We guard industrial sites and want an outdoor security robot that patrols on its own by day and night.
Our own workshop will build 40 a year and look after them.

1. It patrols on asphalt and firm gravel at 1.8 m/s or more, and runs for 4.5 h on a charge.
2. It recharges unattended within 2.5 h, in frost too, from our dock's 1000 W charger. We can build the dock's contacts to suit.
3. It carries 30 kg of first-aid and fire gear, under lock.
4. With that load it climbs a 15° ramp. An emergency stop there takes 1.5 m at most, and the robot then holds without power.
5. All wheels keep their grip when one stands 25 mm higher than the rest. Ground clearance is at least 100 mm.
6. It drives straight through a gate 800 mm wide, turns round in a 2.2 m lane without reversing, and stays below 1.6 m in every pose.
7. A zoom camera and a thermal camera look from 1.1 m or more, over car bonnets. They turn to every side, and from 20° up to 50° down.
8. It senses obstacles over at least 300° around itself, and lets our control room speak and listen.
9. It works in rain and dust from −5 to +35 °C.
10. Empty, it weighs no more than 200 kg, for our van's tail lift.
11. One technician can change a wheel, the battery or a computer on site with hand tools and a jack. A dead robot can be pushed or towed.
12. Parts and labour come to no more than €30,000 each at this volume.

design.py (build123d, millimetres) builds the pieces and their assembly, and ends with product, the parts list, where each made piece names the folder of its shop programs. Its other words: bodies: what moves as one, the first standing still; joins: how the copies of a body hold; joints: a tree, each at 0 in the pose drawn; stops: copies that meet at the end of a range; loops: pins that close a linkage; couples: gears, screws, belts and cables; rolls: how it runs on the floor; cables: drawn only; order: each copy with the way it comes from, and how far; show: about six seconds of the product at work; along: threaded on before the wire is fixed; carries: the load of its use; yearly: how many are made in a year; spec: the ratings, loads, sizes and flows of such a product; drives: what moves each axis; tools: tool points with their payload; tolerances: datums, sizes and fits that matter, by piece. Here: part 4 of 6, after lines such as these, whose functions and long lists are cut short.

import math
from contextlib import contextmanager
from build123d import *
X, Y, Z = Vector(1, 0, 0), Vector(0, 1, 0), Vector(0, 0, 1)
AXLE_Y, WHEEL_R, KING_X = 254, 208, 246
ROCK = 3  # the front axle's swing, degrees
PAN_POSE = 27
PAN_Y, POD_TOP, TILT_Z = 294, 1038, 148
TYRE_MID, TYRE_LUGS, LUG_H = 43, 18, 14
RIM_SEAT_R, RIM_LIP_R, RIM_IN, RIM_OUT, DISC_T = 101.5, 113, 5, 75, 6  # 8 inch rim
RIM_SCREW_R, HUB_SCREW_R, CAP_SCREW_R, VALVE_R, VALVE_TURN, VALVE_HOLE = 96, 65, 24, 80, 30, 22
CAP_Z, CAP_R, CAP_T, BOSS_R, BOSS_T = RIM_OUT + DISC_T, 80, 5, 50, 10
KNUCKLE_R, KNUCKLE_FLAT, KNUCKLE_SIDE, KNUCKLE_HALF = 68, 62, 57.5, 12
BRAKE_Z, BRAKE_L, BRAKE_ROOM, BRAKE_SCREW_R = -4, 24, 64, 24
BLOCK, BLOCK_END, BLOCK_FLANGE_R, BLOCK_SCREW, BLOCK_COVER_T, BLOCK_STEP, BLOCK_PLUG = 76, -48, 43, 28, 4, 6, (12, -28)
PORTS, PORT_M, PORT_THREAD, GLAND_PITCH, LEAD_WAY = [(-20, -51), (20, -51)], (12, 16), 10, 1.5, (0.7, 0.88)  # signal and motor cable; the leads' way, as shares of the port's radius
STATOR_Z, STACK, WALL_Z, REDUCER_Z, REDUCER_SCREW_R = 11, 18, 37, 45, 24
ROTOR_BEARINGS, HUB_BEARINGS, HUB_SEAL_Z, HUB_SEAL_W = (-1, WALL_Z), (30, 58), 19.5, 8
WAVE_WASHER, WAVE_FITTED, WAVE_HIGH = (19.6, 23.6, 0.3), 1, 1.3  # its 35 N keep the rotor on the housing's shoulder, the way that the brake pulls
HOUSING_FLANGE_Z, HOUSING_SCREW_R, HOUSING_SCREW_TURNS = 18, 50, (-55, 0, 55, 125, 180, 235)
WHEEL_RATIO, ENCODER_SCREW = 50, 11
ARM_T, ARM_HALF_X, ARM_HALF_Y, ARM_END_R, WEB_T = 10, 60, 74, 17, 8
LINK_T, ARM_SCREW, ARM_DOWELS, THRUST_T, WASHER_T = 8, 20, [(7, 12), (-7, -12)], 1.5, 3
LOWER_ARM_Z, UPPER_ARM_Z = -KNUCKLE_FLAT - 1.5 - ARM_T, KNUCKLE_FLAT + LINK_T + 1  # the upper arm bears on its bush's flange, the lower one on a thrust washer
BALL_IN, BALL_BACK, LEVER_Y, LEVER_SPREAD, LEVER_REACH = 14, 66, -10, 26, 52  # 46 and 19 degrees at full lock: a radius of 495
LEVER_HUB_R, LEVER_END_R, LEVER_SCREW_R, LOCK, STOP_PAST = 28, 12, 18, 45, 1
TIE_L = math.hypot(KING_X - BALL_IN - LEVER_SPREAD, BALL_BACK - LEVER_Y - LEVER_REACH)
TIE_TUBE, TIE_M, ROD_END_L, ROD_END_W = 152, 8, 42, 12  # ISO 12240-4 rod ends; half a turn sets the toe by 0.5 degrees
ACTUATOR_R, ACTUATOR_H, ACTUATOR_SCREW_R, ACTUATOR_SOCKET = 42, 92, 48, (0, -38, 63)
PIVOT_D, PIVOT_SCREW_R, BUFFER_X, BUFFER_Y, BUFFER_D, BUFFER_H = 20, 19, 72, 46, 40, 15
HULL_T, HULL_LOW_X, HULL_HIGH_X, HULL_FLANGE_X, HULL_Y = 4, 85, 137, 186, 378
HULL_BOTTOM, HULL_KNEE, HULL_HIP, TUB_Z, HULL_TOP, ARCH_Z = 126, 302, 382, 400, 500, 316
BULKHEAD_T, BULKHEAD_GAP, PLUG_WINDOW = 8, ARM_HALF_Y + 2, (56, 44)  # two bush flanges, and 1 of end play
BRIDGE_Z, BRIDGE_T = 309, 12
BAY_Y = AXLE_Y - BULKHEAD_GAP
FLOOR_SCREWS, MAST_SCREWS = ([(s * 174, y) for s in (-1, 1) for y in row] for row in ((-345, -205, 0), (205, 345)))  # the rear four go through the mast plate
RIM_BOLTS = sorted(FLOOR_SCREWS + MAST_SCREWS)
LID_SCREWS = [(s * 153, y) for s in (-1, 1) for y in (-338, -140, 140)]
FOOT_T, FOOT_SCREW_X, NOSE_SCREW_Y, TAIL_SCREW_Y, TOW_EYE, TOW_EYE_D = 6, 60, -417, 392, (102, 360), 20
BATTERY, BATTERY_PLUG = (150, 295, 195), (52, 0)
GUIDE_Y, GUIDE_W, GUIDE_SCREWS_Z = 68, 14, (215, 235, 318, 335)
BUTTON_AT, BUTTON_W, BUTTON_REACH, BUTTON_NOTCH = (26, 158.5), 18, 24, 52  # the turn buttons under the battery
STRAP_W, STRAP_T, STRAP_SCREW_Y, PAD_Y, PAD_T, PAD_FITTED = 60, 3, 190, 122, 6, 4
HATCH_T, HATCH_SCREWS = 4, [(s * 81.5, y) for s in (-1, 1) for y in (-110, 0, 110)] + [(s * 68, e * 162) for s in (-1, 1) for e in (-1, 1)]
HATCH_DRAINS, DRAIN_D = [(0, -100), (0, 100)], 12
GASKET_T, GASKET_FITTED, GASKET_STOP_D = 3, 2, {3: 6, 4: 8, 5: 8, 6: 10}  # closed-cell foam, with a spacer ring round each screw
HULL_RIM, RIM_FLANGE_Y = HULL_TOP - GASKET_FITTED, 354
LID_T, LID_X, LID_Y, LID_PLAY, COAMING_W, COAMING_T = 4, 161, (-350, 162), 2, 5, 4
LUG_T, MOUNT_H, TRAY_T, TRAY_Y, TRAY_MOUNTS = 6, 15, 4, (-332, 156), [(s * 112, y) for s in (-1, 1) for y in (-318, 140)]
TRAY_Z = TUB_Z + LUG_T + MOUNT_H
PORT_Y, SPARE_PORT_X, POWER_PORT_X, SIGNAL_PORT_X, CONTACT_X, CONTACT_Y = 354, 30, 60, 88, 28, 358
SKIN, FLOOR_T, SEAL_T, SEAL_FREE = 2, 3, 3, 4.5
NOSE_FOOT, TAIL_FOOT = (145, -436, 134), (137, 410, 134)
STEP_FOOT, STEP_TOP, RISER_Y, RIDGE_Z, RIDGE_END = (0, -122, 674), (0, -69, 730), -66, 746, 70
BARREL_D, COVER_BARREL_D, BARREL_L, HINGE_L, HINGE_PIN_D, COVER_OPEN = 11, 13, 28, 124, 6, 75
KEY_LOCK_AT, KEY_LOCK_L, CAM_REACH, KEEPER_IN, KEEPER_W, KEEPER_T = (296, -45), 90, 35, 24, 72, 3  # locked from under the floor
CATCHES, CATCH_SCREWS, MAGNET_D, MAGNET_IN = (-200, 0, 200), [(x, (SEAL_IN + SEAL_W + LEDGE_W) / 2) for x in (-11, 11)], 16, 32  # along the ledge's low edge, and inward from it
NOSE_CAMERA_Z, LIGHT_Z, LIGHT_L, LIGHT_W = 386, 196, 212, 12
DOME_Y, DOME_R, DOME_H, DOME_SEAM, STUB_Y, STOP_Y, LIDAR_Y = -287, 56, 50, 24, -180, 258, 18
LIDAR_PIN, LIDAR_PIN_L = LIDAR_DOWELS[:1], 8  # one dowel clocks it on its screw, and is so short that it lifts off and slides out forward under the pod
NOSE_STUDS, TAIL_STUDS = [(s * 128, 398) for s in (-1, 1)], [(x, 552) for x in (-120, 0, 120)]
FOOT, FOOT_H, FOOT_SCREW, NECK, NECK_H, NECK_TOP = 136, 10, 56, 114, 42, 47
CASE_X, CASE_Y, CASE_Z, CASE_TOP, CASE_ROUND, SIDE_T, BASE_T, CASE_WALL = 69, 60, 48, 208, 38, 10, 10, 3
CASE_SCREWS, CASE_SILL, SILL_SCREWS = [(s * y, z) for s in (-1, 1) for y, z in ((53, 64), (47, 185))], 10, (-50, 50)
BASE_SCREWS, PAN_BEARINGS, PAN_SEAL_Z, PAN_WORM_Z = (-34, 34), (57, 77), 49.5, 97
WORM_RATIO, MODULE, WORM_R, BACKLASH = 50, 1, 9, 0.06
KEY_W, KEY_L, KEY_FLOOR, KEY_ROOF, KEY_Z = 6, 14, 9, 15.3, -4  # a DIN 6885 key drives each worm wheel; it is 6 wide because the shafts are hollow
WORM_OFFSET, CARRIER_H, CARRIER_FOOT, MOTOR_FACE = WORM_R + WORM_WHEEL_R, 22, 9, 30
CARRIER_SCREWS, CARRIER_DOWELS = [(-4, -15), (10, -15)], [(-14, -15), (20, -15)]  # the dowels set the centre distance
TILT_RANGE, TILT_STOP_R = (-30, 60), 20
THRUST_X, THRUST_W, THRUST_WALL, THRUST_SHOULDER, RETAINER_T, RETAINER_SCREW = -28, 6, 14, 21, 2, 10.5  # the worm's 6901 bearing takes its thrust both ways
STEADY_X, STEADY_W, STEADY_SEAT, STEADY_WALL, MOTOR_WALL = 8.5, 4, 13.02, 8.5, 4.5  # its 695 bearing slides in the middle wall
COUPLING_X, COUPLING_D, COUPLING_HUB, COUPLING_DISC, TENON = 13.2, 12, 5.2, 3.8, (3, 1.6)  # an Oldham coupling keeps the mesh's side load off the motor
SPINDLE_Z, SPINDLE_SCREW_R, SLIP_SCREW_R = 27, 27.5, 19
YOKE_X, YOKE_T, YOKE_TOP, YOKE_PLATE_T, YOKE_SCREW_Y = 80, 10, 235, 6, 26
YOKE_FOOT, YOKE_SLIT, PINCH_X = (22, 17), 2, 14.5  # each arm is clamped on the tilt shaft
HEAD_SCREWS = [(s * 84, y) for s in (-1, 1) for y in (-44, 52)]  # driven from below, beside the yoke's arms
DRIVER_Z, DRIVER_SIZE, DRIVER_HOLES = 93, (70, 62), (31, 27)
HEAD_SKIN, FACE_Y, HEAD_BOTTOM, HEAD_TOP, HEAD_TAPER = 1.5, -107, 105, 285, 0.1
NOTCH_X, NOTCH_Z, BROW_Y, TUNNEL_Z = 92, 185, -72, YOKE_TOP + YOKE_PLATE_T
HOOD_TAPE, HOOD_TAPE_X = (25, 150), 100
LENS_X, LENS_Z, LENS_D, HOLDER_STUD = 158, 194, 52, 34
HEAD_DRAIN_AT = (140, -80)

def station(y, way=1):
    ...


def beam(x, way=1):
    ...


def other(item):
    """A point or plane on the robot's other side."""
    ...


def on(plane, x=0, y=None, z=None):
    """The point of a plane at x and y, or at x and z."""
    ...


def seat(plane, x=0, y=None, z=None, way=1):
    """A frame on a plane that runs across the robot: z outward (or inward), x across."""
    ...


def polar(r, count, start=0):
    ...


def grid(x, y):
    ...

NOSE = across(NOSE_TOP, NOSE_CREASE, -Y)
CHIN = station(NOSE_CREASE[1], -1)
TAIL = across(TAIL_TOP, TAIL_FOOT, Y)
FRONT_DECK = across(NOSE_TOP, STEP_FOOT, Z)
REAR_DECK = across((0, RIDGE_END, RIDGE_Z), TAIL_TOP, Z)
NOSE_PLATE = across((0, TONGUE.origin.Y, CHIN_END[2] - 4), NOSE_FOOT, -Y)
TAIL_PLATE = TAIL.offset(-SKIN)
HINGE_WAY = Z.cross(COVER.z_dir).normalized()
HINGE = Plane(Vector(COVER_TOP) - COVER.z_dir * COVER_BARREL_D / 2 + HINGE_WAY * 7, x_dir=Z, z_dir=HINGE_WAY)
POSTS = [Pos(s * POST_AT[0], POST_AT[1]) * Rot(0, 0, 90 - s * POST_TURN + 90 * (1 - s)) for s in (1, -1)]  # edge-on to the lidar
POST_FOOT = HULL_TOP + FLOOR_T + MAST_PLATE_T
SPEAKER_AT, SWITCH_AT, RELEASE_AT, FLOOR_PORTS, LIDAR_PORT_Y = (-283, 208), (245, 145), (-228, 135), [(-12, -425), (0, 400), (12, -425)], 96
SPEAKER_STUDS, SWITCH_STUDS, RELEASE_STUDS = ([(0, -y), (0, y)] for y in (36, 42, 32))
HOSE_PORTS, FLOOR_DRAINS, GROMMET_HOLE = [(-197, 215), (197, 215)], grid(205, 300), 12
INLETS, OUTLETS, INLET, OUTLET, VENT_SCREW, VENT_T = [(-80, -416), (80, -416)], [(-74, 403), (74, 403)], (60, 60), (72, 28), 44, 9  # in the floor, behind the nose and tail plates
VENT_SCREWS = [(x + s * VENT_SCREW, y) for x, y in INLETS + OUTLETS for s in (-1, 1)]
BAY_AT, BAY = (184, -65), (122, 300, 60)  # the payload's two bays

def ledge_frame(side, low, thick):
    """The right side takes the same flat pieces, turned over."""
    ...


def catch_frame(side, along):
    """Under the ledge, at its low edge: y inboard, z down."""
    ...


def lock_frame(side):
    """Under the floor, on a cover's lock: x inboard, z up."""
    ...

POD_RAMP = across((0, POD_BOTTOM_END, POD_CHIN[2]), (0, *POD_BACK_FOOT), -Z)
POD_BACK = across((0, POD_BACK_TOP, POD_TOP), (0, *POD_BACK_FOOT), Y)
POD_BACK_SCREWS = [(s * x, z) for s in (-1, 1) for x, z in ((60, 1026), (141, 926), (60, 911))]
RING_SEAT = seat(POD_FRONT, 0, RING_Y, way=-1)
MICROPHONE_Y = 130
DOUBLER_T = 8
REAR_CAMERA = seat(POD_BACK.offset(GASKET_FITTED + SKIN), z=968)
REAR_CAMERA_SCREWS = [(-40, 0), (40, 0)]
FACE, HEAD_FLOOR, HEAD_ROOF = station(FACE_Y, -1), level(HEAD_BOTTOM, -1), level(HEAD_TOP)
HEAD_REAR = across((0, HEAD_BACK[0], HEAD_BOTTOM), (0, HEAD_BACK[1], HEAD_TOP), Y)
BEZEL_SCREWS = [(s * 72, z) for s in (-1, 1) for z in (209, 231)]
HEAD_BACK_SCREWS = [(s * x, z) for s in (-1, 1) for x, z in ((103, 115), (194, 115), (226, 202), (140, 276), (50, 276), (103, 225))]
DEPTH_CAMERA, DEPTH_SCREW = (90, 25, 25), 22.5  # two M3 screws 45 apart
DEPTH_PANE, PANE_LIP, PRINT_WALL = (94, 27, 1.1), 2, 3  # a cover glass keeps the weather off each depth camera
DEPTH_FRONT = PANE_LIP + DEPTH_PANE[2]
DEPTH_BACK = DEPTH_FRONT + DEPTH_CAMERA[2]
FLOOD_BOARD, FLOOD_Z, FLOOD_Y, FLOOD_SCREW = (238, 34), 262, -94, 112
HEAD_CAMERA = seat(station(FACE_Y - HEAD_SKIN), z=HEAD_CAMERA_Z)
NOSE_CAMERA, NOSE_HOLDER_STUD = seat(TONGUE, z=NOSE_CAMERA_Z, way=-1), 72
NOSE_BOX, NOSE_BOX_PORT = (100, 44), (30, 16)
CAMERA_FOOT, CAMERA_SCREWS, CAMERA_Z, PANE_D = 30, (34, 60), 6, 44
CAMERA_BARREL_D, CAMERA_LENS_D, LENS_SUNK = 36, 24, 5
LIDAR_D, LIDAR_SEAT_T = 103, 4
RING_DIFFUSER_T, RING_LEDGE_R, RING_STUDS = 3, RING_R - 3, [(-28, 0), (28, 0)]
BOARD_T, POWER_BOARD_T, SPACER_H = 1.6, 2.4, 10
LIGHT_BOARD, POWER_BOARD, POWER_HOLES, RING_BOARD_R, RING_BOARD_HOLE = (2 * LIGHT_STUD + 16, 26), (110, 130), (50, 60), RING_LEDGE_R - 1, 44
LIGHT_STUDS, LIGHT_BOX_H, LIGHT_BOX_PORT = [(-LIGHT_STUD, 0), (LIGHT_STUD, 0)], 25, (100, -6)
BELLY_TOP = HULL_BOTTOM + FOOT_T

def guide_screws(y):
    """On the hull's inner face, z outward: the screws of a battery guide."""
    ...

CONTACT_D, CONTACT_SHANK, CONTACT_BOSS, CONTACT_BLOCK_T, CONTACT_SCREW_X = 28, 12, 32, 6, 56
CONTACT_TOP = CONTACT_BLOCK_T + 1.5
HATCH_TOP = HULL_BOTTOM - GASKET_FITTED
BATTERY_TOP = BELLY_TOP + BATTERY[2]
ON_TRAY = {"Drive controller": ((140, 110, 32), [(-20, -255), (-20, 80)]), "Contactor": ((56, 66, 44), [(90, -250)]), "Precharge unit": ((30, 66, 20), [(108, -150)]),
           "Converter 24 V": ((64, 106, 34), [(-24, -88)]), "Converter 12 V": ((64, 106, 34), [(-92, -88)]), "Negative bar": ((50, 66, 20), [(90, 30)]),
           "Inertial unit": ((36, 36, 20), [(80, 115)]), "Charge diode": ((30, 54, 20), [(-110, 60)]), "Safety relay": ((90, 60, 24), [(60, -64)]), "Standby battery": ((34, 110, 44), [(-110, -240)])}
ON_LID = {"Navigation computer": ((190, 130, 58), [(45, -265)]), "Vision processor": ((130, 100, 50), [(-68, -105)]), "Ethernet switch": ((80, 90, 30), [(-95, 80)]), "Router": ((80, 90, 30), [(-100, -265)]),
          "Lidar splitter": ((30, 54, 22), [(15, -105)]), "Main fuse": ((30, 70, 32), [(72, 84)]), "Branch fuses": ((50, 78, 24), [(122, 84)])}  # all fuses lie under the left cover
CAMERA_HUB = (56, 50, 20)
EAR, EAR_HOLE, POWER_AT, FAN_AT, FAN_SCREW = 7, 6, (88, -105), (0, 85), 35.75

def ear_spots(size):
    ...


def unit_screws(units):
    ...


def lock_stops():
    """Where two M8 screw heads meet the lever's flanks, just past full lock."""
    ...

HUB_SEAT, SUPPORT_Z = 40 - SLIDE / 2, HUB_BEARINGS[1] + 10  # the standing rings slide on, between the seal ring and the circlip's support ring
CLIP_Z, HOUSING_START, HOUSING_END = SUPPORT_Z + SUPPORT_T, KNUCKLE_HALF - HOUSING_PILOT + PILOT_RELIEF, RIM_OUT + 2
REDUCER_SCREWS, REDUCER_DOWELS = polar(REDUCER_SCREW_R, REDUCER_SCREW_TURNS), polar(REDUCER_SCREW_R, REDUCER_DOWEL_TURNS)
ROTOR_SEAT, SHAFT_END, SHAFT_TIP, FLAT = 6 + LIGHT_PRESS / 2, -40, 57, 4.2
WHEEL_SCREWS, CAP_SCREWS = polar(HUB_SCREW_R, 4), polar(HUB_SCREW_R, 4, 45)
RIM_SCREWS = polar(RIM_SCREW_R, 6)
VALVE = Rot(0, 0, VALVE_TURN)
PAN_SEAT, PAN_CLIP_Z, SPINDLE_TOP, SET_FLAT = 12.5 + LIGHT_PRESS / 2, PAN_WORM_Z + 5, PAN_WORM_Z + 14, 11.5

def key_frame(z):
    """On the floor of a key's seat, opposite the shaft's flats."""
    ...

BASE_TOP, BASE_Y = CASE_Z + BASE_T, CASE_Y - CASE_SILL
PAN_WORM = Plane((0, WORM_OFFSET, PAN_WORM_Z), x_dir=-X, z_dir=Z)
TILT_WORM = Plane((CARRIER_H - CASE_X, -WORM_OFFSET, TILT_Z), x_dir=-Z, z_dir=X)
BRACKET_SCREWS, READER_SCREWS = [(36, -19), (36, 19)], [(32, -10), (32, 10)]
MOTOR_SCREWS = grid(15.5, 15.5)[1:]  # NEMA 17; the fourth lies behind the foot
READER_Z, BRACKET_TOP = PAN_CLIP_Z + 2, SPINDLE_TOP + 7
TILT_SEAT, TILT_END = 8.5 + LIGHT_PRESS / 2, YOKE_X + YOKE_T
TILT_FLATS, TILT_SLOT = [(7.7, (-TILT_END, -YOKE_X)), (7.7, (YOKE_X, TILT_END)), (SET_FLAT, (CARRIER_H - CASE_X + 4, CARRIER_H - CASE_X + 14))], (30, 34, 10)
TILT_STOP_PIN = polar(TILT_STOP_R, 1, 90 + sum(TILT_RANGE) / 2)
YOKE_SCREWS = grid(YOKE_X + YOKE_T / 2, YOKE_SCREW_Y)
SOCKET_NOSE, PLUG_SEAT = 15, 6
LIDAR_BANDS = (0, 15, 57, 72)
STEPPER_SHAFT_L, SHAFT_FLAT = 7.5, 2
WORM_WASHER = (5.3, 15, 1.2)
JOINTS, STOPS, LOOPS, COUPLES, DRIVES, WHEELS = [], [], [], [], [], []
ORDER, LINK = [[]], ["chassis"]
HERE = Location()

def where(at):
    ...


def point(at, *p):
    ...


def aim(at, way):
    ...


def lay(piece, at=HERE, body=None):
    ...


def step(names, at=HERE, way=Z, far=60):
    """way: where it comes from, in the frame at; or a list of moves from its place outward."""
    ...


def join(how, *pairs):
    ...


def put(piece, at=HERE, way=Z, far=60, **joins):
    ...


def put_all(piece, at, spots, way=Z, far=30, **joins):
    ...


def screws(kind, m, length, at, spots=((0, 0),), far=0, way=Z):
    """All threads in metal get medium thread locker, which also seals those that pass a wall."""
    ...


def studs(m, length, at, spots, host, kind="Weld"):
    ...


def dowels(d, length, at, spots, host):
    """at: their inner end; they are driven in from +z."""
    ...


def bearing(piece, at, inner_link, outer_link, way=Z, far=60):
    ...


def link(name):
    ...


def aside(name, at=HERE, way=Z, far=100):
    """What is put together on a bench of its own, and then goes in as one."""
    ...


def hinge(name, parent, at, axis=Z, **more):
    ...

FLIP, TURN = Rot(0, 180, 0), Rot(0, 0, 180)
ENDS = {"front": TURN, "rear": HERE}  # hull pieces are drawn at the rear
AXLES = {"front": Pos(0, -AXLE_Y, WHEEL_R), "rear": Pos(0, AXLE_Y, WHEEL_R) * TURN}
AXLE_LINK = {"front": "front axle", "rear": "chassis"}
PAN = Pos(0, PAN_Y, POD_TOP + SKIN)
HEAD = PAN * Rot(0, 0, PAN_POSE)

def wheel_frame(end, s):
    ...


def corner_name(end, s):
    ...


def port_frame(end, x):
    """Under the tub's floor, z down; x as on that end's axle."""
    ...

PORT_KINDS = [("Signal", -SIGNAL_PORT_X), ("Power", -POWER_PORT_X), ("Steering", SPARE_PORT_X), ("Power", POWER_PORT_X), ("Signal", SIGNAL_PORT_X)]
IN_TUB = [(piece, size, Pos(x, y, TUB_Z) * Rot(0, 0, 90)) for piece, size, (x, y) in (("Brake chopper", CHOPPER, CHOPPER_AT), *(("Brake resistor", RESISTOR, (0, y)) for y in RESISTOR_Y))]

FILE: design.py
def fit_hull():
    """MIG; the seams round the battery bay and the tub run unbroken, and the rim's corners are filled and dressed flat."""
    belly = put("Belly frame", Pos(0, 0, HULL_BOTTOM))
    walls, tubs = [], []
    for end, turn in ENDS.items():
        inner = put("Bulkhead", turn * Plane((0, BAY_Y, 0), x_dir=X, z_dir=-Y).location, Y, weld=belly)
        put("Button ledge", turn * Pos(0, 0, BELLY_TOP), weld=[belly, inner])
        bridge_at = [(s * BUFFER_X, 0, BRIDGE_Z - WHEEL_R) for s in (-1, 1)]
        bridges = put_all("Stop bridge", AXLES[end], bridge_at, weld=inner)
        if end == "front":
            join("weld", *zip(put_all("Rock stop", AXLES[end], bridge_at, -Z), bridges))
        outer = put("Outer bulkhead", turn * Plane((0, AXLE_Y + BULKHEAD_GAP + BULKHEAD_T, 0), x_dir=X, z_dir=-Y).location, -Z, weld=bridges)
        put("Nose foot" if end == "front" else "Tail foot", turn, -Z, weld=outer)
        walls += [inner, outer]
    sides = [put("Hull side", turn, X, 120, weld=[belly, *walls]) for turn in ENDS.values()]
    for end, turn in ENDS.items():
        with aside(end + " tub", far=120):
            tubs.append(put("Hull end", turn))
            put("Clinch nut M6", turn * Pos(0, 0, TUB_Z - HULL_T) * FLIP * Pos(0, STRAP_SCREW_Y), far=8, press=tubs[-1])
        join("weld", *((tubs[-1], side) for side in sides))
    for _, size, at in IN_TUB:
        studs(4, 10, at, ear_spots(size), tubs[-1], "Steel weld")
    for x, y in TRAY_MOUNTS:
        put("Tray lug", Pos(x, y, TUB_Z) * (HERE if x > 0 else TURN), weld=sides[x > 0])
    for end in ENDS:  # every port of the tub is sealed, and the axles unplug outside it
        for kind, x in PORT_KINDS:
            put(kind + " socket", port_frame(end, x), far=14)
        put("Blind plug" if end == "front" else "Cable gland M16", port_frame(end, -SPARE_PORT_X), far=14)
    for turn in ENDS.values():
        for y in (-GUIDE_Y, GUIDE_Y):
            put("Battery guide", turn * Pos(0, y), -X, 20)
            for frame in guide_screws(y):
                screws("Tapping", 2.9, 9.5, turn * frame.offset(HULL_T).location)
    put_all("Rock buffer", AXLES["front"] * Pos(0, 0, BRIDGE_Z - WHEEL_R) * FLIP, grid(BUFFER_X, BUFFER_Y))
    contacts = Pos(0, CONTACT_Y, BELLY_TOP)
    block, pins = put("Contact block", contacts, far=20), [(-CONTACT_X, 0), (CONTACT_X, 0)]
    screws("Cap", 4, 12, contacts * Pos(0, 0, CONTACT_BLOCK_T), [(-CONTACT_SCREW_X, 0), (CONTACT_SCREW_X, 0)])
    put_all("Charge contact", contacts, pins, -Z, glue=block)
    put_all("Cable lug", contacts * Pos(0, 0, CONTACT_TOP), pins)
    screws("Button", 6, 10, contacts * Pos(0, 0, CONTACT_TOP + 1), pins)


def fit_drive(at, name, hand):
    """One knuckle with its motor, brake, encoder, reducer and hub; housing, block, cover and cap go on with flange sealant."""
    knuckle, wheel, rotor = (f"{name} {part}" for part in ("knuckle", "wheel", "rotor"))
    z = lambda value: at * Pos(0, 0, value)
    housing = put("Motor housing", at)
    put_all("Spring pin", z(WALL_Z + 1), REDUCER_DOWELS, far=20, press=housing)
    reducer = [lay("Reducer case", at), lay("Reducer sun", at, rotor), lay("Reducer carrier", at, wheel)]
    step(reducer, at)
    screws("Countersunk", 5, 16, z(WALL_Z) * FLIP, REDUCER_SCREWS)
    stator = [lay("Stator stack", z(STATOR_Z)), lay("Stator coils", z(STATOR_Z + STACK)), lay("Stator coils", z(STATOR_Z) * FLIP)]
    step(stator, at, -Z)
    join("glue", (stator[0], housing))
    with link(rotor), aside(rotor, at, -Z):
        shaft = put("Rotor shaft", at)
        magnets = put("Motor rotor", z(STATOR_Z), -Z, 80, glue=shaft)
        seats = [bearing("Rotor bearing", z(level_z), rotor, knuckle, way) for level_z, way in zip(ROTOR_BEARINGS, (-Z, Z))]
        put("Encoder magnet", z(SHAFT_END - 2.5), -Z, 10, glue=shaft)
    with aside(knuckle + " block", at, -Z, 70):
        block = put("Knuckle", at)
        put("Wave washer", z(ROTOR_BEARINGS[0] - WAVE_HIGH), far=20)
    join("press", (seats[0][0], shaft), (seats[1][0], shaft), (seats[1][1], housing))
    screws("Countersunk", 5, 16, z(HOUSING_FLANGE_Z), polar(HOUSING_SCREW_R, HOUSING_SCREW_TURNS))
    brake = lay("Brake body", z(BRAKE_Z) * FLIP), lay("Brake disc", z(BRAKE_Z) * FLIP, rotor)
    step(brake, at, -Z)
    join("glue", (brake[1], shaft))  # the flat drives it; retaining compound keeps the air gap, set on a feeler gauge with the rotor on its shoulder
    screws("Cap", 3, 30, z(BRAKE_Z - BRAKE_L) * FLIP, polar(BRAKE_SCREW_R, 3, 90))
    put("Brake block", at, -Z)
    screws("Set", 6, 6, at * beam(BLOCK / 2).location, [BLOCK_PLUG])
    with aside(name + " block cover", at, -Z, 30):
        put("Block cover", z(BLOCK_END - BLOCK_COVER_T))
        put("Wheel encoder", z(BLOCK_END))
        screws("Button", 3, 6, z(BLOCK_END + 3), [(-ENCODER_SCREW, 0), (ENCODER_SCREW, 0)])
    screws("Cap", 4, 50, z(BLOCK_END - BLOCK_COVER_T) * FLIP, grid(BLOCK_SCREW, BLOCK_SCREW))
    for spot, m in zip(PORTS, PORT_M):
        put(f"Cable gland M{m}", z(-KNUCKLE_HALF) * Pos(*spot) * FLIP, far=30)
    put("Seal ring", z(HOUSING_FLANGE_Z), glue=housing)
    with link(wheel), aside(name + " hub", at, Z, 80):
        hub = put("Wheel hub", at)
        first = bearing("Hub bearing", z(HUB_BEARINGS[0]), knuckle, wheel)
        put("Hub sleeve", z(HUB_BEARINGS[0] + 10))
        step([lay("Hub spacer", z(sum(HUB_BEARINGS) / 2 + 5), knuckle)], at)
        second = bearing("Hub bearing", z(HUB_BEARINGS[1]), knuckle, wheel)
        join("press", (first[1], hub), (second[1], hub))
        put("Hub seal", z(HUB_SEAL_Z), -Z, press=hub)
    put("Support ring", z(SUPPORT_Z), far=20)  # keeps the circlip's lugs off the turning ring
    put("Hub circlip", z(CLIP_Z), far=20, snap=housing)
    with link(wheel):
        put("Drive cap", at)
        screws("Countersunk", 4, 12, z(RIM_OUT), CAP_SCREWS)
        screws("Countersunk", 5, 16, z(CAP_Z + BOSS_T), polar(CAP_SCREW_R, 8))
    top = at * Plane((0, KNUCKLE_FLAT, 0), x_dir=Z * hand, z_dir=Y).location
    dowels(5, 14, top * Pos(0, 0, -7), ARM_DOWELS, block)
    put("Steering arm A" if hand > 0 else "Steering arm B", top)
    screws("Countersunk", 6, 20, top * Pos(0, 0, LINK_T), [(0, -ARM_SCREW), (0, ARM_SCREW)])
    axle_line = Plane((at.position.X, at.position.Y, WHEEL_R), z_dir=X)
    hinge(wheel, knuckle, axle_line)
    hinge(rotor, knuckle, axle_line)
    COUPLES.append({"follows": rotor, "drive": wheel, "ratio": WHEEL_RATIO, "between": reducer[1:], "unit": True})
    DRIVES.append({"joint": wheel, "by": [stator[0], magnets], "rated": 53, "peak": 75, "speed": 560, "brake": True})


def fit_wheel(at, name):
    z = lambda value: at * Pos(0, 0, value)
    with link(name + " wheel"):
        with aside(name + " tyre and rim", at, Z, 100):
            rim = put("Rim", at)
            tyre = lay("Tyre", Plane(point(at, 0, 0, TYRE_MID), x_dir=-Y, z_dir=-X))
            step([tyre], at, Z, 110)
            put("Valve", at * VALVE, -X, 12, press=rim)  # part of the inner tube, whose air holds it in the hole
            put("Wheel disc", z(RIM_OUT))
            screws("Countersunk", 6, 16, z(CAP_Z), RIM_SCREWS)  # undone only with the air let out; the key of the four wheel screws doesn't fit them
        put("Wheel ring", z(CAP_Z))
        screws("Countersunk", 8, 25, z(CAP_Z + CAP_T), WHEEL_SCREWS)
    WHEELS.append([name + " wheel", tyre])


def actuator_plug(end):
    return AXLES[end] * Pos(0, LEVER_Y, UPPER_ARM_Z + ARM_T) * Plane(ACTUATOR_SOCKET, z_dir=-Y).offset(PLUG_SEAT).location


def fit_axle(end):
    at, beam_link, lever_link = AXLES[end], AXLE_LINK[end], end + " steering"
    z = lambda value, y=0: at * Pos(0, y, value)
    with link(beam_link), aside(end + " axle beam", at, -Z, 300):
        lower = put("Lower arm", z(LOWER_ARM_Z))
        frames = [at * Plane((0, s * (ARM_HALF_Y - WEB_T), 0), x_dir=-X * s, z_dir=Y * s).location for s in (-1, 1)]
        webs = [put("Axle web", frame, Y, weld=lower) for frame in frames]  # MIG, in a jig
        upper = put("Upper arm", z(UPPER_ARM_Z), weld=webs)
        for frame, web in zip(frames, webs):
            put("Pivot bush", frame * Pos(0, 0, WEB_T) * FLIP, -Z, 30, press=web)
        put_all("Kingpin bush", z(UPPER_ARM_Z), [(-KING_X, 0), (KING_X, 0)], -Z, press=upper)
        put_all("Kingpin bush", z(LOWER_ARM_Z + ARM_T) * FLIP, [(-KING_X, 0), (KING_X, 0)], -Z, press=lower)
        actuator = [lay("Steering actuator case", z(UPPER_ARM_Z + ARM_T, LEVER_Y)), lay("Steering actuator output", z(UPPER_ARM_Z + ARM_T, LEVER_Y), lever_link)]
        step(actuator)
        screws("Cap", 6, 16, z(UPPER_ARM_Z + ARM_T + 8, LEVER_Y), polar(ACTUATOR_SCREW_R, 4, 45))
        screws("Cap", 8, 10, z(UPPER_ARM_Z) * FLIP, lock_stops())
        with link(lever_link):
            with aside(end + " lever", at, [Z * -12, X * 300]):
                put_all("Spring pin", z(KNUCKLE_FLAT, LEVER_Y) * Rot(0, 0, 90), polar(LEVER_SCREW_R, 2), far=20, press=put("Steering lever", z(KNUCKLE_FLAT, LEVER_Y)))
            screws("Cap", 5, 16, z(KNUCKLE_FLAT, LEVER_Y) * FLIP, polar(LEVER_SCREW_R, 6))
        hinge(lever_link, beam_link, z(KNUCKLE_FLAT, LEVER_Y), range=[-LOCK, LOCK])
        DRIVES.append({"joint": lever_link, "by": actuator, "rated": 70, "peak": 140, "speed": 60})
        for s in (-1, 1):
            name, wheel_at = corner_name(end, s), wheel_frame(end, s)
            knuckle, tie = name + " knuckle", name + " tie rod"
            hinge(knuckle, beam_link, at * Pos(s * KING_X, 0), range=sorted((-19 * s, 46.5 * s)))
            with link(knuckle):
                with aside(name + " drive", wheel_at, Z, 90):
                    fit_drive(wheel_at, name, s)
                put("Upper kingpin", at * Pos(s * KING_X, 0, KNUCKLE_FLAT), far=45)
                under = at * Pos(s * KING_X, 0, LOWER_ARM_Z) * FLIP
                step([lay("Thrust washer", under, beam_link)], under, far=10)
                put("Kingpin washer", under * Pos(0, 0, THRUST_T), far=10)
                put("Lower kingpin", at * Pos(s * KING_X, 0, -KNUCKLE_FLAT) * FLIP, far=45)
            near, far = (Vector(s * x, y, KNUCKLE_FLAT - ROD_END_W / 2) for x, y in ((LEVER_SPREAD, LEVER_Y + LEVER_REACH), (KING_X - BALL_IN, BALL_BACK)))
            eyes = [at * Plane(a, x_dir=b - a, z_dir=Z).location for a, b in ((near, far), (far, near))]
            tube_end = Plane(((TIE_L - TIE_TUBE) / 2, 0, 0), x_dir=Y, z_dir=X).location
            with link(tie), aside(tie, at, [Z * -1, Y * 4 + X * s * 50, Y * 160 + X * s * 20]):
                put("Tie rod", eyes[0] * tube_end)
                for eye, holder in zip(eyes, (lever_link, knuckle)):
                    with aside(f"{tie} at the {holder.split()[-1]}", eye, -X, 30):
                        step([lay("Rod end", eye), lay("Rod end ball", eye, holder)])
                        put("Lock nut", eye * tube_end * Pos(0, 0, -4), far=30)
            for eye, holder in zip(eyes, (lever_link, knuckle)):
                with link(holder):
                    screws("Cap", TIE_M, ROD_END_W + LINK_T, eye * Pos(0, 0, -ROD_END_W / 2) * FLIP)
            hinge(tie, lever_link, eyes[0])
            LOOPS.append({"between": [tie, knuckle], "at": point(eyes[1], 0, 0, 0), "axis": [0, 0, 1]})
        if end == "rear":
            put_all("Axle block", z(UPPER_ARM_Z + ARM_T, -BUFFER_Y), [(-BUFFER_X, 0), (BUFFER_X, 0)])
    for s in (-1, 1):
        pin = at * Plane((0, s * (BULKHEAD_GAP + BULKHEAD_T), 0), x_dir=-X * s, z_dir=Y * s).location
        put("Pivot pin", pin, far=32)
        screws("Cap", 5, 12, pin * Pos(0, 0, 5), polar(PIVOT_SCREW_R, 3, 90))
    if end == "rear":
        screws("Cap", 8, 40, z(UPPER_ARM_Z, -BUFFER_Y) * FLIP, [(-BUFFER_X, 0), (BUFFER_X, 0)])
    else:
        JOINTS.insert(0, {"name": beam_link, "type": "hinge", "on": "chassis", "moves": beam_link, "at": point(at, 0, 0, 0), "axis": [0, 1, 0], "range": [-ROCK, ROCK], "holds_by": "load"})
        STOPS.extend({"joint": beam_link, "at": s * ROCK, "between": [upper, f"Rock buffer-{k}"]} for s, k in ((-1, 1), (1, 3)))
    with link(beam_link):
        put("Steering plug", actuator_plug(end), far=50)
    for kind, x in PORT_KINDS:
        put(kind + " plug", port_frame(end, x) * Pos(0, 0, PLUG_SEAT), far=12)
    for s in (-1, 1):
        fit_wheel(wheel_frame(end, s), corner_name(end, s))


def fit_units(units, top):
    for piece, (size, spots) in units.items():
        put_all(piece, top, spots, far=80)
    screws("Button", 4, 6, top * Pos(0, 0, 2), unit_screws(units))


def fit_electrics():
    for piece, size, at in IN_TUB:
        put(piece, at, far=120)
        put_all("Flange nut M4", at * Pos(0, 0, 2), ear_spots(size), far=14)
    with aside("battery clamp", far=200):
        strap = put("Battery strap")
        put_all("Battery pad", Pos(0, 0, BATTERY_TOP + PAD_FITTED - PAD_T), [(0, -PAD_Y), (0, PAD_Y)], -Z, glue=strap)
    screws("Cap", 6, 12, Pos(0, 0, TUB_Z + STRAP_T), [(0, -STRAP_SCREW_Y), (0, STRAP_SCREW_Y)])
    put_all("Tray mount", Pos(0, 0, TUB_Z + LUG_T), TRAY_MOUNTS)
    top = Pos(0, 0, TRAY_Z + TRAY_T)
    with aside("power tray", far=120):
        put("Tray", Pos(0, 0, TRAY_Z))
        fit_units(ON_TRAY, top)
    screws("Button", 6, 10, top, TRAY_MOUNTS)
    top = Pos(0, 0, HULL_RIM + LID_T)
    with aside("computer lid"):
        put("Hull lid", Pos(0, 0, HULL_RIM))
        fit_units(ON_LID, top)
        board = top * Pos(*POWER_AT)
        put_all("Standoff", board, grid(*POWER_HOLES))
        put("Power board", board * Pos(0, 0, 8))
        screws("Button", 3, 6, board * Pos(0, 0, 8 + POWER_BOARD_T), grid(*POWER_HOLES))
        put("Fan", top * Pos(*FAN_AT))
        screws("Cap", 4, 30, top * Pos(*FAN_AT, 25), grid(FAN_SCREW, FAN_SCREW))
    screws("Button", 4, 8, top, LID_SCREWS)
    put("Deck gasket", Pos(0, 0, HULL_RIM), glue=["Hull side-1", "Hull side-2"])
    for k, s in enumerate((-1, 1), 1):
        put_all("Gasket stop M6", Pos(0, 0, HULL_RIM), [(x, y) for x, y in RIM_BOLTS if s * x > 0], glue=f"Hull side-{k}")


def fit_battery():
    """It goes in last, from below, and is changed that way. A scissor jack (85 to 400 high) under the belly lifts the robot onto four stands of 400, pegged into the lower arms.
    The hatch comes off, the jack takes the battery's weight, and only then are the buttons turned; let down, the battery and its plug stand 90 clear of the belly."""
    with aside("battery", HERE, -Z, 240):
        put("Battery plug", Pos(*BATTERY_PLUG, BATTERY_TOP), far=20, clamp=put("Battery", Pos(0, 0, BELLY_TOP)))
    for turn in ENDS.values():
        spots = [(s * BUTTON_AT[0], BUTTON_AT[1]) for s in (-1, 1)]
        put_all("Turn button", turn * Pos(0, 0, HULL_BOTTOM), spots, -Z)
        screws("Countersunk", 6, 12, turn * Pos(0, 0, HULL_BOTTOM) * FLIP, spots)
    top = Pos(0, 0, HATCH_TOP)
    with aside("hatch", HERE, -Z, 30):
        hatch = put("Battery hatch", top * Pos(0, 0, -HATCH_T))
        put("Hatch gasket", top, glue=hatch)
        put_all("Gasket stop M5", top, HATCH_SCREWS, glue=hatch)
        put_all("Hatch drain", top * Pos(0, 0, -HATCH_T) * FLIP, HATCH_DRAINS, far=10, snap=hatch)
    screws("Countersunk", 5, 12, Pos(0, 0, HATCH_TOP - HATCH_T) * FLIP, HATCH_SCREWS)


def fit_light_bar(plate, inside, diffuser):
    studs(4, 30, inside, LIGHT_STUDS, plate)
    put(diffuser, inside, glue=plate)
    put_all("Spacer", inside, LIGHT_STUDS, far=40)
    put("Light board", where(inside) * Pos(0, 0, SPACER_H + BOARD_T) * FLIP, -Z, 30)
    box, back = put("Light box", inside, far=40, glue=plate), where(inside) * Pos(0, 0, LIGHT_BOX_H)
    put_all("Flange nut M4", back, LIGHT_STUDS)
    put("Split grommet", back * Pos(*LIGHT_BOX_PORT), far=10, snap=box)


def fit_depth_camera(at, way):
    front = where(at) * Pos(0, 0, DEPTH_FRONT)
    step([lay("Depth camera", front), lay("Depth camera window", front)], at, way, 45)
    screws("Button", 3, 6, where(at) * Pos(0, 0, DEPTH_BACK + PRINT_WALL), [(-DEPTH_SCREW, 0), (DEPTH_SCREW, 0)])


def hinge_frame(side):
    return (HINGE if side == "left" else Plane(other(HINGE.origin), x_dir=Z, z_dir=other(HINGE_WAY))).location


def fit_lock(s, side):
    """A keyed quarter-turn lock, drawn open; the key goes in from under the floor, between the wheels."""
    at, name = lock_frame(s).location, side + " lock"
    core = lambda z: at * Pos(0, 0, z) * Rot(0, 0, 90)
    parts = [lay("Lock case", at), lay("Lock core", core(0), name)]
    step(parts, at, -Z, KEY_LOCK_L + 10)
    put("Lock case nut", at * Pos(0, 0, FLOOR_T), [Z * (KEY_LOCK_L + 1), X * 50, Z * 200])
    with link(name):
        put("Lock cam", core(KEY_LOCK_L + 0.2), [Z * 4, Y * -50, Z * 200])
        screws("Button", 4, 8, core(KEY_LOCK_L + 3.2))
    hinge(name, "chassis", at, -Z, range=[0, 90], holds_by=parts)

def fit_shell():
    """TIG: the facets meet at their inner corners, and the open corner is filled and dressed; a bead of sealant runs round the floor's edge."""
    floor = put("Shell floor")
    put_all("Clinch nut M6", Pos(0, 0, HULL_TOP + FLOOR_T), FLOOR_SCREWS, far=8, press=floor)
    put_all("Clinch nut M5", Pos(0, 0, HULL_TOP + FLOOR_T), VENT_SCREWS, far=8, press=floor)
    with aside("mast foot"):
        channel = put("Mast plate")
        put_all("Clinch nut M6", Pos(0, 0, POST_FOOT), MAST_SCREWS, far=8, press=channel)
    join("weld", (channel, floor))
    put("Coaming", Pos(0, 0, HULL_TOP + FLOOR_T), weld=floor)
    for s, turn in ((1, HERE), (-1, TURN)):
        put("Bay wall", Pos(s * BAY_AT[0], BAY_AT[1], HULL_TOP + FLOOR_T) * turn, weld=floor)
    speaker, switch, release = (Pos(*spot, HULL_TOP + FLOOR_T) for spot in (SPEAKER_AT, SWITCH_AT, RELEASE_AT))
    studs(4, 10, speaker, SPEAKER_STUDS, floor)
    studs(4, 10, switch, SWITCH_STUDS, floor)
    studs(4, 10, release, RELEASE_STUDS, floor)
    sides = []
    for s, piece in ((1, "Left side"), (-1, "Right side")):
        sides.append(put(piece, HERE, X * s, 60, weld=floor))
    nose = put("Nose facet", HERE, -Y, weld=[floor, *sides])
    chin, tail = seat(CHIN, z=0, way=-1), seat(TAIL, z=TAIL_STUDS[0][1], way=-1)
    nose_spots, tail_spots = [(x, -z) for x, z in NOSE_STUDS], [(x, 0) for x, _ in TAIL_STUDS]
    studs(4, 10, chin, nose_spots, nose)
    with aside("band", HERE, Y):
        band = put("Rear band")
        studs(4, 10, tail, tail_spots, band)
    join("weld", *((band, side) for side in sides))
    for piece, side in zip(("Left wing", "Right wing"), sides):
        put(piece, HERE, -Z, weld=side)
    with aside("ridge"):
        ridge = put("Rear deck")
        for side, way in (("left", X), ("right", -X)):
            barrels = [lay("Deck barrel", hinge_frame(side) * Pos(0, 0, z)) for z in (0, HINGE_L - BARREL_L)]
            step(barrels, HERE, way, 20)
            join("weld", *((barrel, ridge) for barrel in barrels))
    join("weld", (ridge, band), *((ridge, side) for side in sides))
    with aside("front deck", HERE, Z - Y):
        deck = put("Front deck")
        put("Nose recess", HERE, -NOSE.z_dir, 10, weld=deck)
    join("weld", *((deck, piece) for piece in (nose, ridge, *sides)))
    for s, name, side in zip((1, -1), ("left", "right"), sides):
        ledge = lay("Seal ledge", ledge_frame(s, 0, SKIN))
        step([ledge], catch_frame(s, 0), -Z, 40)
        join("weld", *((ledge, piece) for piece in (side, ridge, deck)))
        put("Cover seal", ledge_frame(s, SKIN, SEAL_FREE), Z * s, glue=ledge)
        for along in CATCHES:
            put("Strike plate", catch_frame(s, along), [Y * 20 + X * (s * along / 8), Z * -120])
            screws("Button", 3, 6, catch_frame(s, along).offset(-SKIN).location * FLIP, CATCH_SCREWS)
    put("Tail sill", HERE, [Z * 12 - Y * 4, Y * -14, Z * 32, Y * -386, Z * 98, X * 450], glue=floor)
    for piece in ("Left gutter", "Right gutter"):
        put(piece, HERE, -Z, 30, glue=ridge)
    top = Pos(0, 0, HULL_TOP + FLOOR_T)
    under = top * Rot(180, 0, 0) * Pos(0, 0, FLOOR_T)
    for piece, spots in (("Split grommet", FLOOR_PORTS), ("Hose grommet", HOSE_PORTS), ("Floor drain", FLOOR_DRAINS)):
        put_all(piece, under, [(x, -y) for x, y in spots], far=10, snap=floor)
    for piece, spots in (("Filter fan", INLETS), ("Outlet filter", OUTLETS)):
        put_all(piece, Pos(0, 0, HULL_TOP), spots, -Z, 45)
    screws("Cap", 5, 16, under * Pos(0, 0, VENT_T), [(x, -y) for x, y in VENT_SCREWS])
    put("Lidar grommet", seat(REAR_DECK, 0, LIDAR_PORT_Y).offset(SKIN), far=10, snap=ridge)
    over_wall = Z * (BAY[2] + 5)
    put("Loudspeaker", speaker, [over_wall, X * 60 - Y * 180, Z * 250])  # bedded in sealant
    put_all("Flange nut M4", speaker * Pos(0, 0, 3), SPEAKER_STUDS, far=14)
    for piece, at, spots in (("Main switch", switch, SWITCH_STUDS), ("Release socket", release, RELEASE_STUDS)):
        put(piece, at, [over_wall, Y * -110 - X * math.copysign(15, at.position.X), Z * 250])
        put_all("Flange nut M4", at * Pos(0, 0, 2), spots, far=14)
    fit_lock(1, "left")
    fit_lock(-1, "right")
    for piece, y, lift in (("Dome aerial", DOME_Y, 5), ("Stub aerial", STUB_Y, 0)):
        outside = seat(FRONT_DECK, 0, y).offset(SKIN)
        put(piece, outside.offset(lift), far=30)
        put("Aerial nut", outside.offset(-SKIN - 5), -Z, 15)
    outside = seat(REAR_DECK, 0, STOP_Y).offset(SKIN)
    button = [lay("Stop button body", outside), lay("Stop button head", outside, "stop button")]
    step(button, outside, Z, 30)
    put("Stop button nut", outside.offset(-SKIN - 6), -Z, 15)
    step([lay("Stop button contacts", outside)], HERE, [outside.z_dir * -10, Y * -150, Z * -220])
    JOINTS.append({"name": "stop button", "type": "slide", "on": "chassis", "moves": "stop button", "at": point(outside, 0, 0, 39), "axis": aim(outside, -Z), "range": [0, 5], "holds_by": button})
    lidar = Pos(0, LIDAR_Y, RIDGE_Z + SKIN)
    dowels(4, LIDAR_PIN_L, lidar * Pos(0, 0, -SKIN), LIDAR_PIN, put("Lidar seat", lidar, glue=ridge))  # bedded in sealant; the dowel reaches into the deck and the lidar
    step([lay(piece, lidar * Pos(0, 0, LIDAR_SEAT_T + z)) for piece, z in zip(("Lidar base", "Lidar window", "Lidar cap"), LIDAR_BANDS)])
    put("Lidar screw", lidar * Pos(0, 0, -SKIN) * FLIP, far=20)
    put("Lidar cowl", glue=ridge)
    with aside("nose", HERE, [Y * 12, Z * -130]):
        plate = put("Nose plate")
        put_all("Clinch nut M5", Pos(0, NOSE_SCREW_Y, NOSE_FOOT[2]), [(-FOOT_SCREW_X, 0), (FOOT_SCREW_X, 0)], far=8, press=plate)
        spots = [(-NOSE_HOLDER_STUD, 0), (NOSE_HOLDER_STUD, 0)]
        studs(4, 12, NOSE_CAMERA, spots, plate)
        fit_light_bar(plate, seat(NOSE_PLATE, z=LIGHT_Z, way=-1), "Light diffuser")
        holder = put("Nose holder", NOSE_CAMERA, far=20, glue=plate)
        put("Depth camera glass", NOSE_CAMERA.offset(PANE_LIP), far=10, glue=holder)
        with aside("nose camera", NOSE_CAMERA, Z, 40):  # bedded in sealant
            box = put("Nose camera box", NOSE_CAMERA)
            fit_depth_camera(NOSE_CAMERA, -Z)
            put("Split grommet", NOSE_CAMERA.location * station(-NOSE_BOX[1] / 2 - PRINT_WALL, -1).location * Pos(*NOSE_BOX_PORT), far=10, snap=box)
        put_all("Flange nut M4", NOSE_CAMERA.offset(2 * PRINT_WALL), spots)
    put_all("Flange nut M4", chin.offset(SKIN), nose_spots)
    with aside("tail", tail, -Y, 90):
        plate = put("Tail plate")
        put_all("Clinch nut M5", Pos(0, TAIL_SCREW_Y, NOSE_FOOT[2]), [(-FOOT_SCREW_X, 0), (FOOT_SCREW_X, 0)], far=8, press=plate)
        fit_light_bar(plate, seat(TAIL_PLATE, z=LIGHT_Z, way=-1), "Tail diffuser")
    put_all("Flange nut M4", tail.offset(SKIN), tail_spots)


MICROPHONE = seat(POD_RAMP, 0, MICROPHONE_Y, way=-1)


def fit_mast():
    shelf = put("Pod shelf")
    for k, place in enumerate(POSTS, 1):
        with aside(f"post {k}", HERE, -Z, 40):
            channel = put("Post channel", place)
            plate = put("Post plate", place, Y, weld=channel)
            put("Post cap", place * Pos(0, 0, POST_FOOT), -Z, weld=[channel, plate])
        join("weld", (channel, shelf), (plate, shelf))
    sides = [put("Pod left", HERE, X, weld=shelf), put("Pod right", HERE, -X, weld=shelf)]
    frame = put("Pod frame", HERE, Y, weld=sides)
    bottom = put("Pod bottom", HERE, -Z, 420, weld=[frame, *sides])  # after coating, a bead of sealant closes its slots round the posts
    with aside("pod roof", HERE, Z - Y):
        top = put("Pod top")
        put("Pod doubler", Pos(0, PAN_Y, POD_TOP - DOUBLER_T), -Z, weld=top)
        collar = put("Ring collar", RING_SEAT, far=20, weld=top)
    join("weld", *((top, piece) for piece in (bottom, frame, *sides)))
    microphone = lay("Microphone", MICROPHONE)
    step([microphone], HERE, [Z * 110, Y * 300])
    join("glue", (microphone, bottom))
    with aside("ring light", RING_SEAT, -Z, 45):
        centre = put("Ring centre", RING_SEAT.offset(-SKIN))
        studs(3, 20, RING_SEAT, RING_STUDS, centre)
        diffuser = put("Ring diffuser", RING_SEAT, glue=centre)
        put("Pod camera", RING_SEAT, glue=diffuser)
        put_all("Spacer", RING_SEAT.offset(RING_DIFFUSER_T), RING_STUDS)
        board = RING_SEAT.location * Pos(0, 0, RING_DIFFUSER_T + SPACER_H)
        put("Ring board", board * Pos(0, 0, BOARD_T) * FLIP, -Z, 30)
        put_all("Nut M3", board * Pos(0, 0, BOARD_T), RING_STUDS)
    join("glue", (diffuser, collar))
    with aside("pod door", HERE, Y):
        back = put("Pod back")
        put("Rear camera", REAR_CAMERA)  # bedded in sealant
        screws("Button", 4, 8, REAR_CAMERA.location * Pos(0, 0, -SKIN) * FLIP, REAR_CAMERA_SCREWS)
        put("Pod gasket", HERE, -Y, glue=back)
        put_all("Gasket stop M4", *door_spots(POD_BACK, 0, POD_BACK_SCREWS), -Z, glue=back)
    screws("Button", 4, 8, *door_spots(POD_BACK, GASKET_FITTED + SKIN, POD_BACK_SCREWS))


def door_spots(plane, proud, spots, at=HERE):
    frame = seat(plane, z=spots[0][1])
    return at * frame.offset(proud).location, [tuple(frame.to_local_coords(on(plane, x, z=z)))[:2] for x, z in spots]


def fit_worm(at, axis, rated, peak, speed, turned=0):
    spin, along = axis + " worm", at * Plane((0, 0, 0), x_dir=Y, z_dir=X).location
    motor, spun = Pos(0, 0, MOTOR_FACE) * FLIP, along * Rot(0, 0, turned)
    carrier = put("Worm carrier", at)
    end = along * Pos(0, 0, THRUST_X) * FLIP

    def coupling_hub(frame):
        put("Coupling hub", frame, far=25)
        screws("Set", 3, 4, frame * Plane((0, -SHAFT_FLAT - 4, COUPLING_HUB / 2), z_dir=-Y).location)

    with link(spin), aside(spin, along, -Z, 60):
        worm = put("Worm", spun)
        thrust = bearing("Worm bearing", along * Pos(0, 0, THRUST_X), spin, "pan", -Z, 15)
        steady = bearing("Steady bearing", along * Pos(0, 0, STEADY_X), spin, "pan", Z, 15)
        put("Worm washer", end, far=10)
        screws("Button", 5, 10, end * Pos(0, 0, WORM_WASHER[2]))
    join("press", (thrust[0], worm), (steady[0], worm), (thrust[1], carrier))
    put("Worm retainer", end, far=10)
    screws("Countersunk", 3, 8, end * Pos(0, 0, RETAINER_T), grid(RETAINER_SCREW, RETAINER_SCREW))
    with link(spin):
        coupling_hub(spun * TURN * Pos(0, 0, COUPLING_X))
        put("Coupling disc", spun * Pos(0, 0, COUPLING_X + COUPLING_HUB), far=20)
    crossed = spun * Rot(0, 0, 90)
    with aside(axis + " motor", along, Z, 30):
        stepper = [lay(f"{axis.capitalize()} stepper", along * motor), lay(f"{axis.capitalize()} stepper shaft", crossed * motor, spin)]
        step(stepper)
        with link(spin):
            coupling_hub(crossed * Pos(0, 0, COUPLING_X + 2 * COUPLING_HUB + COUPLING_DISC) * FLIP)
    screws("Button", 3, 8, along * Pos(0, 0, MOTOR_FACE - MOTOR_WALL) * FLIP, [(-x, y) for x, y in MOTOR_SCREWS])
    hinge(spin, "pan", along)
    DRIVES.append({"joint": axis, "by": stepper, "rated": rated, "peak": peak, "speed": speed})
    return worm


def fix_carrier(at, host):
    top = at * Pos(0, 0, CARRIER_FOOT - CARRIER_H)
    dowels(3, 14, top * Pos(0, 0, -14), CARRIER_DOWELS, host)
    screws("Cap", 4, 14, top, CARRIER_SCREWS)


def fit_worm_wheel(at, far):
    """The key takes the torque, 100 MPa on the bronze at a push of 22 N m; the set screw only keeps the wheel in its place."""
    put("Parallel key", at * key_frame(KEY_Z).location, far=10)
    wheel = put("Worm wheel", at, far=far)
    screws("Set", 4, 6, at * Plane((0, -SET_FLAT - 6, -8.5), z_dir=-Y).location)
    return wheel


def fit_positioner():
    """The seams between base, sides and covers get a bead of sealant; the foot is bedded in it on the pod's roof, and the spindle's flange in the foot."""
    z = lambda value, at=PAN: at * Pos(0, 0, value)
    with aside("positioner foot", far=60):
        put("Positioner foot", PAN)
        spindle = put("Pan spindle", PAN, -Z, 120)
        screws("Cap", 4, 12, z(SPINDLE_Z) * FLIP, polar(SPINDLE_SCREW_R, 4, 45))
        slip = [lay("Slip ring stator", z(SPINDLE_Z)), lay("Slip ring rotor", z(SPINDLE_Z + 14.2), "pan")]
        step(slip, PAN, -Z, 130)
        screws("Button", 3, 6, z(SPINDLE_Z - 2.5) * FLIP, polar(SLIP_SCREW_R, 2))
    screws("Cap", 6, 20, z(FOOT_H), grid(FOOT_SCREW, FOOT_SCREW))
    hinge("pan", "chassis", PAN, range=[-180 - PAN_POSE, 180 - PAN_POSE])
    hinge("tilt", "pan", z(TILT_Z, HEAD), X, range=list(TILT_RANGE))
    with link("pan"):
        with aside("pan base"):
            base = put("Positioner base", HEAD)
            first = bearing("Pan bearing", z(PAN_BEARINGS[0]), "chassis", "pan", -Z)
            put("Pan seal", z(PAN_SEAL_Z), -Z, press=base)
        second = bearing("Pan bearing", z(PAN_BEARINGS[1]), "chassis", "pan")
        join("press", (first[0], spindle), (second[0], spindle), (first[1], base), (second[1], base))
        with link("chassis"):
            wheel = fit_worm_wheel(z(PAN_WORM_Z), 40)
            put("Pan circlip", z(PAN_CLIP_Z), far=20, snap=spindle)
            put("Angle ring", z(READER_Z + 0.5), far=20, glue=spindle)
        with aside("ring bracket", far=70):
            put("Ring bracket", HEAD, glue=slip[1])
            put("Angle reader", z(READER_Z, HEAD), -X, 25)
            screws("Tapping", 2.9, 13, z(READER_Z + 7, HEAD), READER_SCREWS)
        screws("Cap", 3, 10, z(BASE_TOP + 4, HEAD), BRACKET_SCREWS)
        with aside("pan gearing", HEAD, Y):
            worm = fit_worm(HEAD * PAN_WORM.location, "pan", 4, 5.5, 60, (PAN_POSE + 90) * WORM_RATIO % 360)
        fix_carrier(HEAD * PAN_WORM.location, base)
        COUPLES.append({"follows": "pan worm", "drive": "pan", "ratio": WORM_RATIO, "between": [worm, wheel]})
        shaft_at = HEAD * Plane((0, 0, TILT_Z), x_dir=Y, z_dir=X).location
        with aside("tilt side", HEAD, -X, 90):
            first = fit_case_side(-1)
            with link("tilt"), aside("tilt shaft", shaft_at, Z, 90):
                shaft = put("Tilt shaft", shaft_at)
                wheel = fit_worm_wheel(shaft_at * Pos(0, 0, CARRIER_H - CASE_X) * FLIP, 70)
                put("Angle ring", shaft_at * Pos(0, 0, CASE_X - 7.5), far=40, glue=shaft)
                put("Shaft socket", shaft_at * Pos(0, 0, TILT_END), far=20, glue=shaft)  # both ends of the bore are sealed
                put("Shaft plug", shaft_at * Pos(0, 0, -TILT_END), -Z, 12, press=shaft)
            with aside("tilt gearing", HEAD, -Y):
                worm = fit_worm(HEAD * TILT_WORM.location, "tilt", 8, 11, 30)
            fix_carrier(HEAD * TILT_WORM.location, "Positioner side-1")
        COUPLES.append({"follows": "tilt worm", "drive": "tilt", "ratio": -WORM_RATIO, "between": [worm, wheel]})
        with aside("board side", HEAD, X):
            second = fit_case_side(1)
            reader = HEAD * Plane((CASE_X, 0, TILT_Z), x_dir=Z, z_dir=-X).location
            put("Angle reader", reader)
            screws("Button", 3, 12, reader * Pos(0, 0, 7), READER_SCREWS)
            board = HEAD * Plane((CASE_X, 0, DRIVER_Z), x_dir=-Y, z_dir=-X).location
            put_all("Standoff", board, grid(*DRIVER_HOLES))
            put("Positioner board", board * Pos(0, 0, 8))
            screws("Button", 3, 6, board * Pos(0, 0, 8 + BOARD_T), grid(*DRIVER_HOLES))
        join("press", (first, shaft), (second, shaft))  # a sleeve bears on each inner ring through the empty seal seat, so the balls take no pressing force
        for turn in (HERE, TURN):
            screws("Countersunk", 4, 20, HEAD * turn * beam(CASE_X + SIDE_T).location, [(y, CASE_Z + BASE_T / 2) for y in BASE_SCREWS])
        for turn, side in ((TURN, "Positioner side-1"), (HERE, "Positioner side-2")):  # greased, over a thin fitting cone that keeps the lip off the shaft's flat
            put("Tilt seal", HEAD * turn * Plane((CASE_X + SIDE_T, 0, TILT_Z), x_dir=Y, z_dir=X).location * FLIP, -Z, 20, press=side)
        for turn in (HERE, TURN):
            put("Positioner cover", HEAD * turn, -Y, 80)
            screws("Button", 3, 10, HEAD * turn * station(-BASE_Y - 4, -1).location, [(x, CASE_Z + BASE_T / 2) for x in SILL_SCREWS])
        for turn in (HERE, TURN):
            screws("Tapping", 2.9, 16, HEAD * turn * beam(CASE_X + SIDE_T - 4).location, CASE_SCREWS)
    with link("tilt"):
        for turn in (HERE, TURN):
            arm = HEAD * turn * Plane((YOKE_X, 0, TILT_Z), x_dir=Y, z_dir=X).location
            yoke = put("Yoke arm", arm, clamp=shaft)
            screws("Set", 5, 8, arm * Plane((0, -TILT_FLATS[0][0] - 8, YOKE_T / 2), z_dir=-Y).location)
            screws("Cap", 5, 30, arm * Plane((PINCH_X, -YOKE_FOOT[1], YOKE_T / 2), z_dir=-Y).location)
        dowels(6, 14, arm * Pos(0, 0, YOKE_T - 14), TILT_STOP_PIN, yoke)
        put("Yoke plate", z(YOKE_TOP, HEAD))
        screws("Countersunk", 4, 16, z(TUNNEL_Z, HEAD), YOKE_SCREWS)


def fit_case_side(s):
    at = HEAD * (HERE if s > 0 else TURN)
    side, bore = put("Positioner side", at), at * Plane((CASE_X, 0, TILT_Z), x_dir=Y, z_dir=X).location
    rings = bearing("Tilt bearing", bore, "tilt", "pan", -Z, 15)
    join("press", (rings[1], side))
    return rings[0]


CAMERA_HUB_SEAT = HEAD * seat(HEAD_REAR.offset(GASKET_FITTED), 150, z=182, way=-1).location
HEAD_PLUG = HEAD * Plane((TILT_END, 0, TILT_Z), z_dir=X).location


def fit_head():
    """The camera holders are bedded in sealant."""
    inside_face = HEAD * seat(FACE, z=LENS_Z, way=-1).location
    with aside("head", far=160):
        tunnel = put("Head tunnel", HEAD)
        put_all("Clinch nut M5", HEAD * Pos(0, 0, TUNNEL_Z + SKIN), HEAD_SCREWS, far=8, press=tunnel)
        brow = put("Head brow", HEAD, -Y, weld=tunnel)  # TIG, as are all of the head's seams
        sides = [put(piece, HEAD, -Z, weld=tunnel) for piece in ("Head left", "Head right")]
        with aside("head front", HEAD, -Y):
            face = put("Head face", HEAD)
            land = put("Bezel land", HEAD, Y, 20, weld=face)
            stud_spots = [(s * LENS_X + e * HOLDER_STUD, 0) for s in (-1, 1) for e in (-1, 1)]
            studs(4, 10, inside_face, stud_spots, face)
        join("weld", *((face, piece) for piece in (tunnel, brow, *sides)))
        roof = put("Head roof", HEAD, weld=[face, *sides])
        put("Head frame", HEAD, Y, weld=[roof, tunnel, *sides])
        for s, side in zip((1, -1), sides):
            put("Head drain", HEAD * Pos(s * HEAD_DRAIN_AT[0], HEAD_DRAIN_AT[1], HEAD_BOTTOM - HEAD_SKIN) * FLIP, far=10, snap=side)
        put("Head grommet", HEAD * Plane((NOTCH_X + SKIN, 0, TILT_Z), z_dir=X).location, far=10, snap=tunnel)
        for s, camera in ((-1, "Thermal"), (1, "Zoom")):
            at = inside_face * Pos(s * LENS_X, 0)
            with aside(camera.lower() + " camera", at, Z, 250):
                holder = put("Camera holder", at)
                if camera == "Zoom":
                    put("Zoom window", at * Pos(0, 0, -1), -Z, 10, glue=holder)
                    put("Zoom camera", at, Z, 100)
                else:
                    module = lay("Thermal camera", at), lay("Thermal lens", at * Pos(0, 0, LENS_SUNK - 2))
                    step(module, at, Z, 100)
                    join("glue", module)  # the camera's maker seals the lens in
                    put("Lens seal", at * Pos(0, 0, -2), -Z, 10, glue=holder)
                screws("Button", 3, 8, at * station(CAMERA_FOOT + 4).location, [(0, -z) for z in CAMERA_SCREWS])
        put_all("Flange nut M4", inside_face * Pos(0, 0, 4), stud_spots, far=12)
        with aside("bezel", HEAD, -Y):
            bezel, camera = put("Head bezel", HEAD), HEAD * HEAD_CAMERA.location
            put("Depth camera glass", camera * Pos(0, 0, PANE_LIP), [Z * 4, Y * 45], glue=bezel)
            fit_depth_camera(camera, [Y * -24, Z * 60])
            put("Flood window", HEAD, Y, glue=bezel)
            board = HEAD * seat(station(FLOOD_Y), z=FLOOD_Z).location
            put("Flood board", board * Pos(0, 0, BOARD_T) * FLIP, -Z)
            screws("Tapping", 2.9, 9.5, board * Pos(0, 0, BOARD_T), [(-FLOOD_SCREW, 0), (FLOOD_SCREW, 0)])
        screws("Tapping", 2.9, 9.5, HEAD * station(BROW_Y).location, [(x, -z) for x, z in BEZEL_SCREWS])
        bead = lay("Bezel bead", HEAD)
        ORDER[-1].append({"put": [bead], "in_place": "poured"})
        join("glue", *((bead, piece) for piece in (bezel, land, face, roof)))
        put("Sun hood", HEAD, glue=put_all("Hood tape", HEAD * Pos(0, 0, HEAD_TOP + HEAD_SKIN), [(-HOOD_TAPE_X, 0), (HOOD_TAPE_X, 0)], glue=roof))
    for side in (HEAD_SCREWS[:2], HEAD_SCREWS[2:]):
        screws("Cap", 5, 12, HEAD * Pos(0, 0, YOKE_TOP) * FLIP, side, YOKE_TOP - HEAD_BOTTOM + 20)
    step([lay("Head plug", HEAD_PLUG)], HEAD, [X * 42, Y * 200])
    with aside("head door", HEAD, Y):
        back, hub_spots = put("Head back", HEAD), ear_spots(CAMERA_HUB)
        studs(4, 10, CAMERA_HUB_SEAT, hub_spots, back)
        put("Head gasket", HEAD, -Y, glue=back)
        put_all("Gasket stop M3", *door_spots(HEAD_REAR, 0, HEAD_BACK_SCREWS, HEAD), -Z, glue=back)
        put("Camera hub", CAMERA_HUB_SEAT, far=20)
        put_all("Flange nut M4", CAMERA_HUB_SEAT * Pos(0, 0, 2), hub_spots)
    screws("Button", 3, 8, *door_spots(HEAD_REAR, GASKET_FITTED + HEAD_SKIN, HEAD_BACK_SCREWS, HEAD))
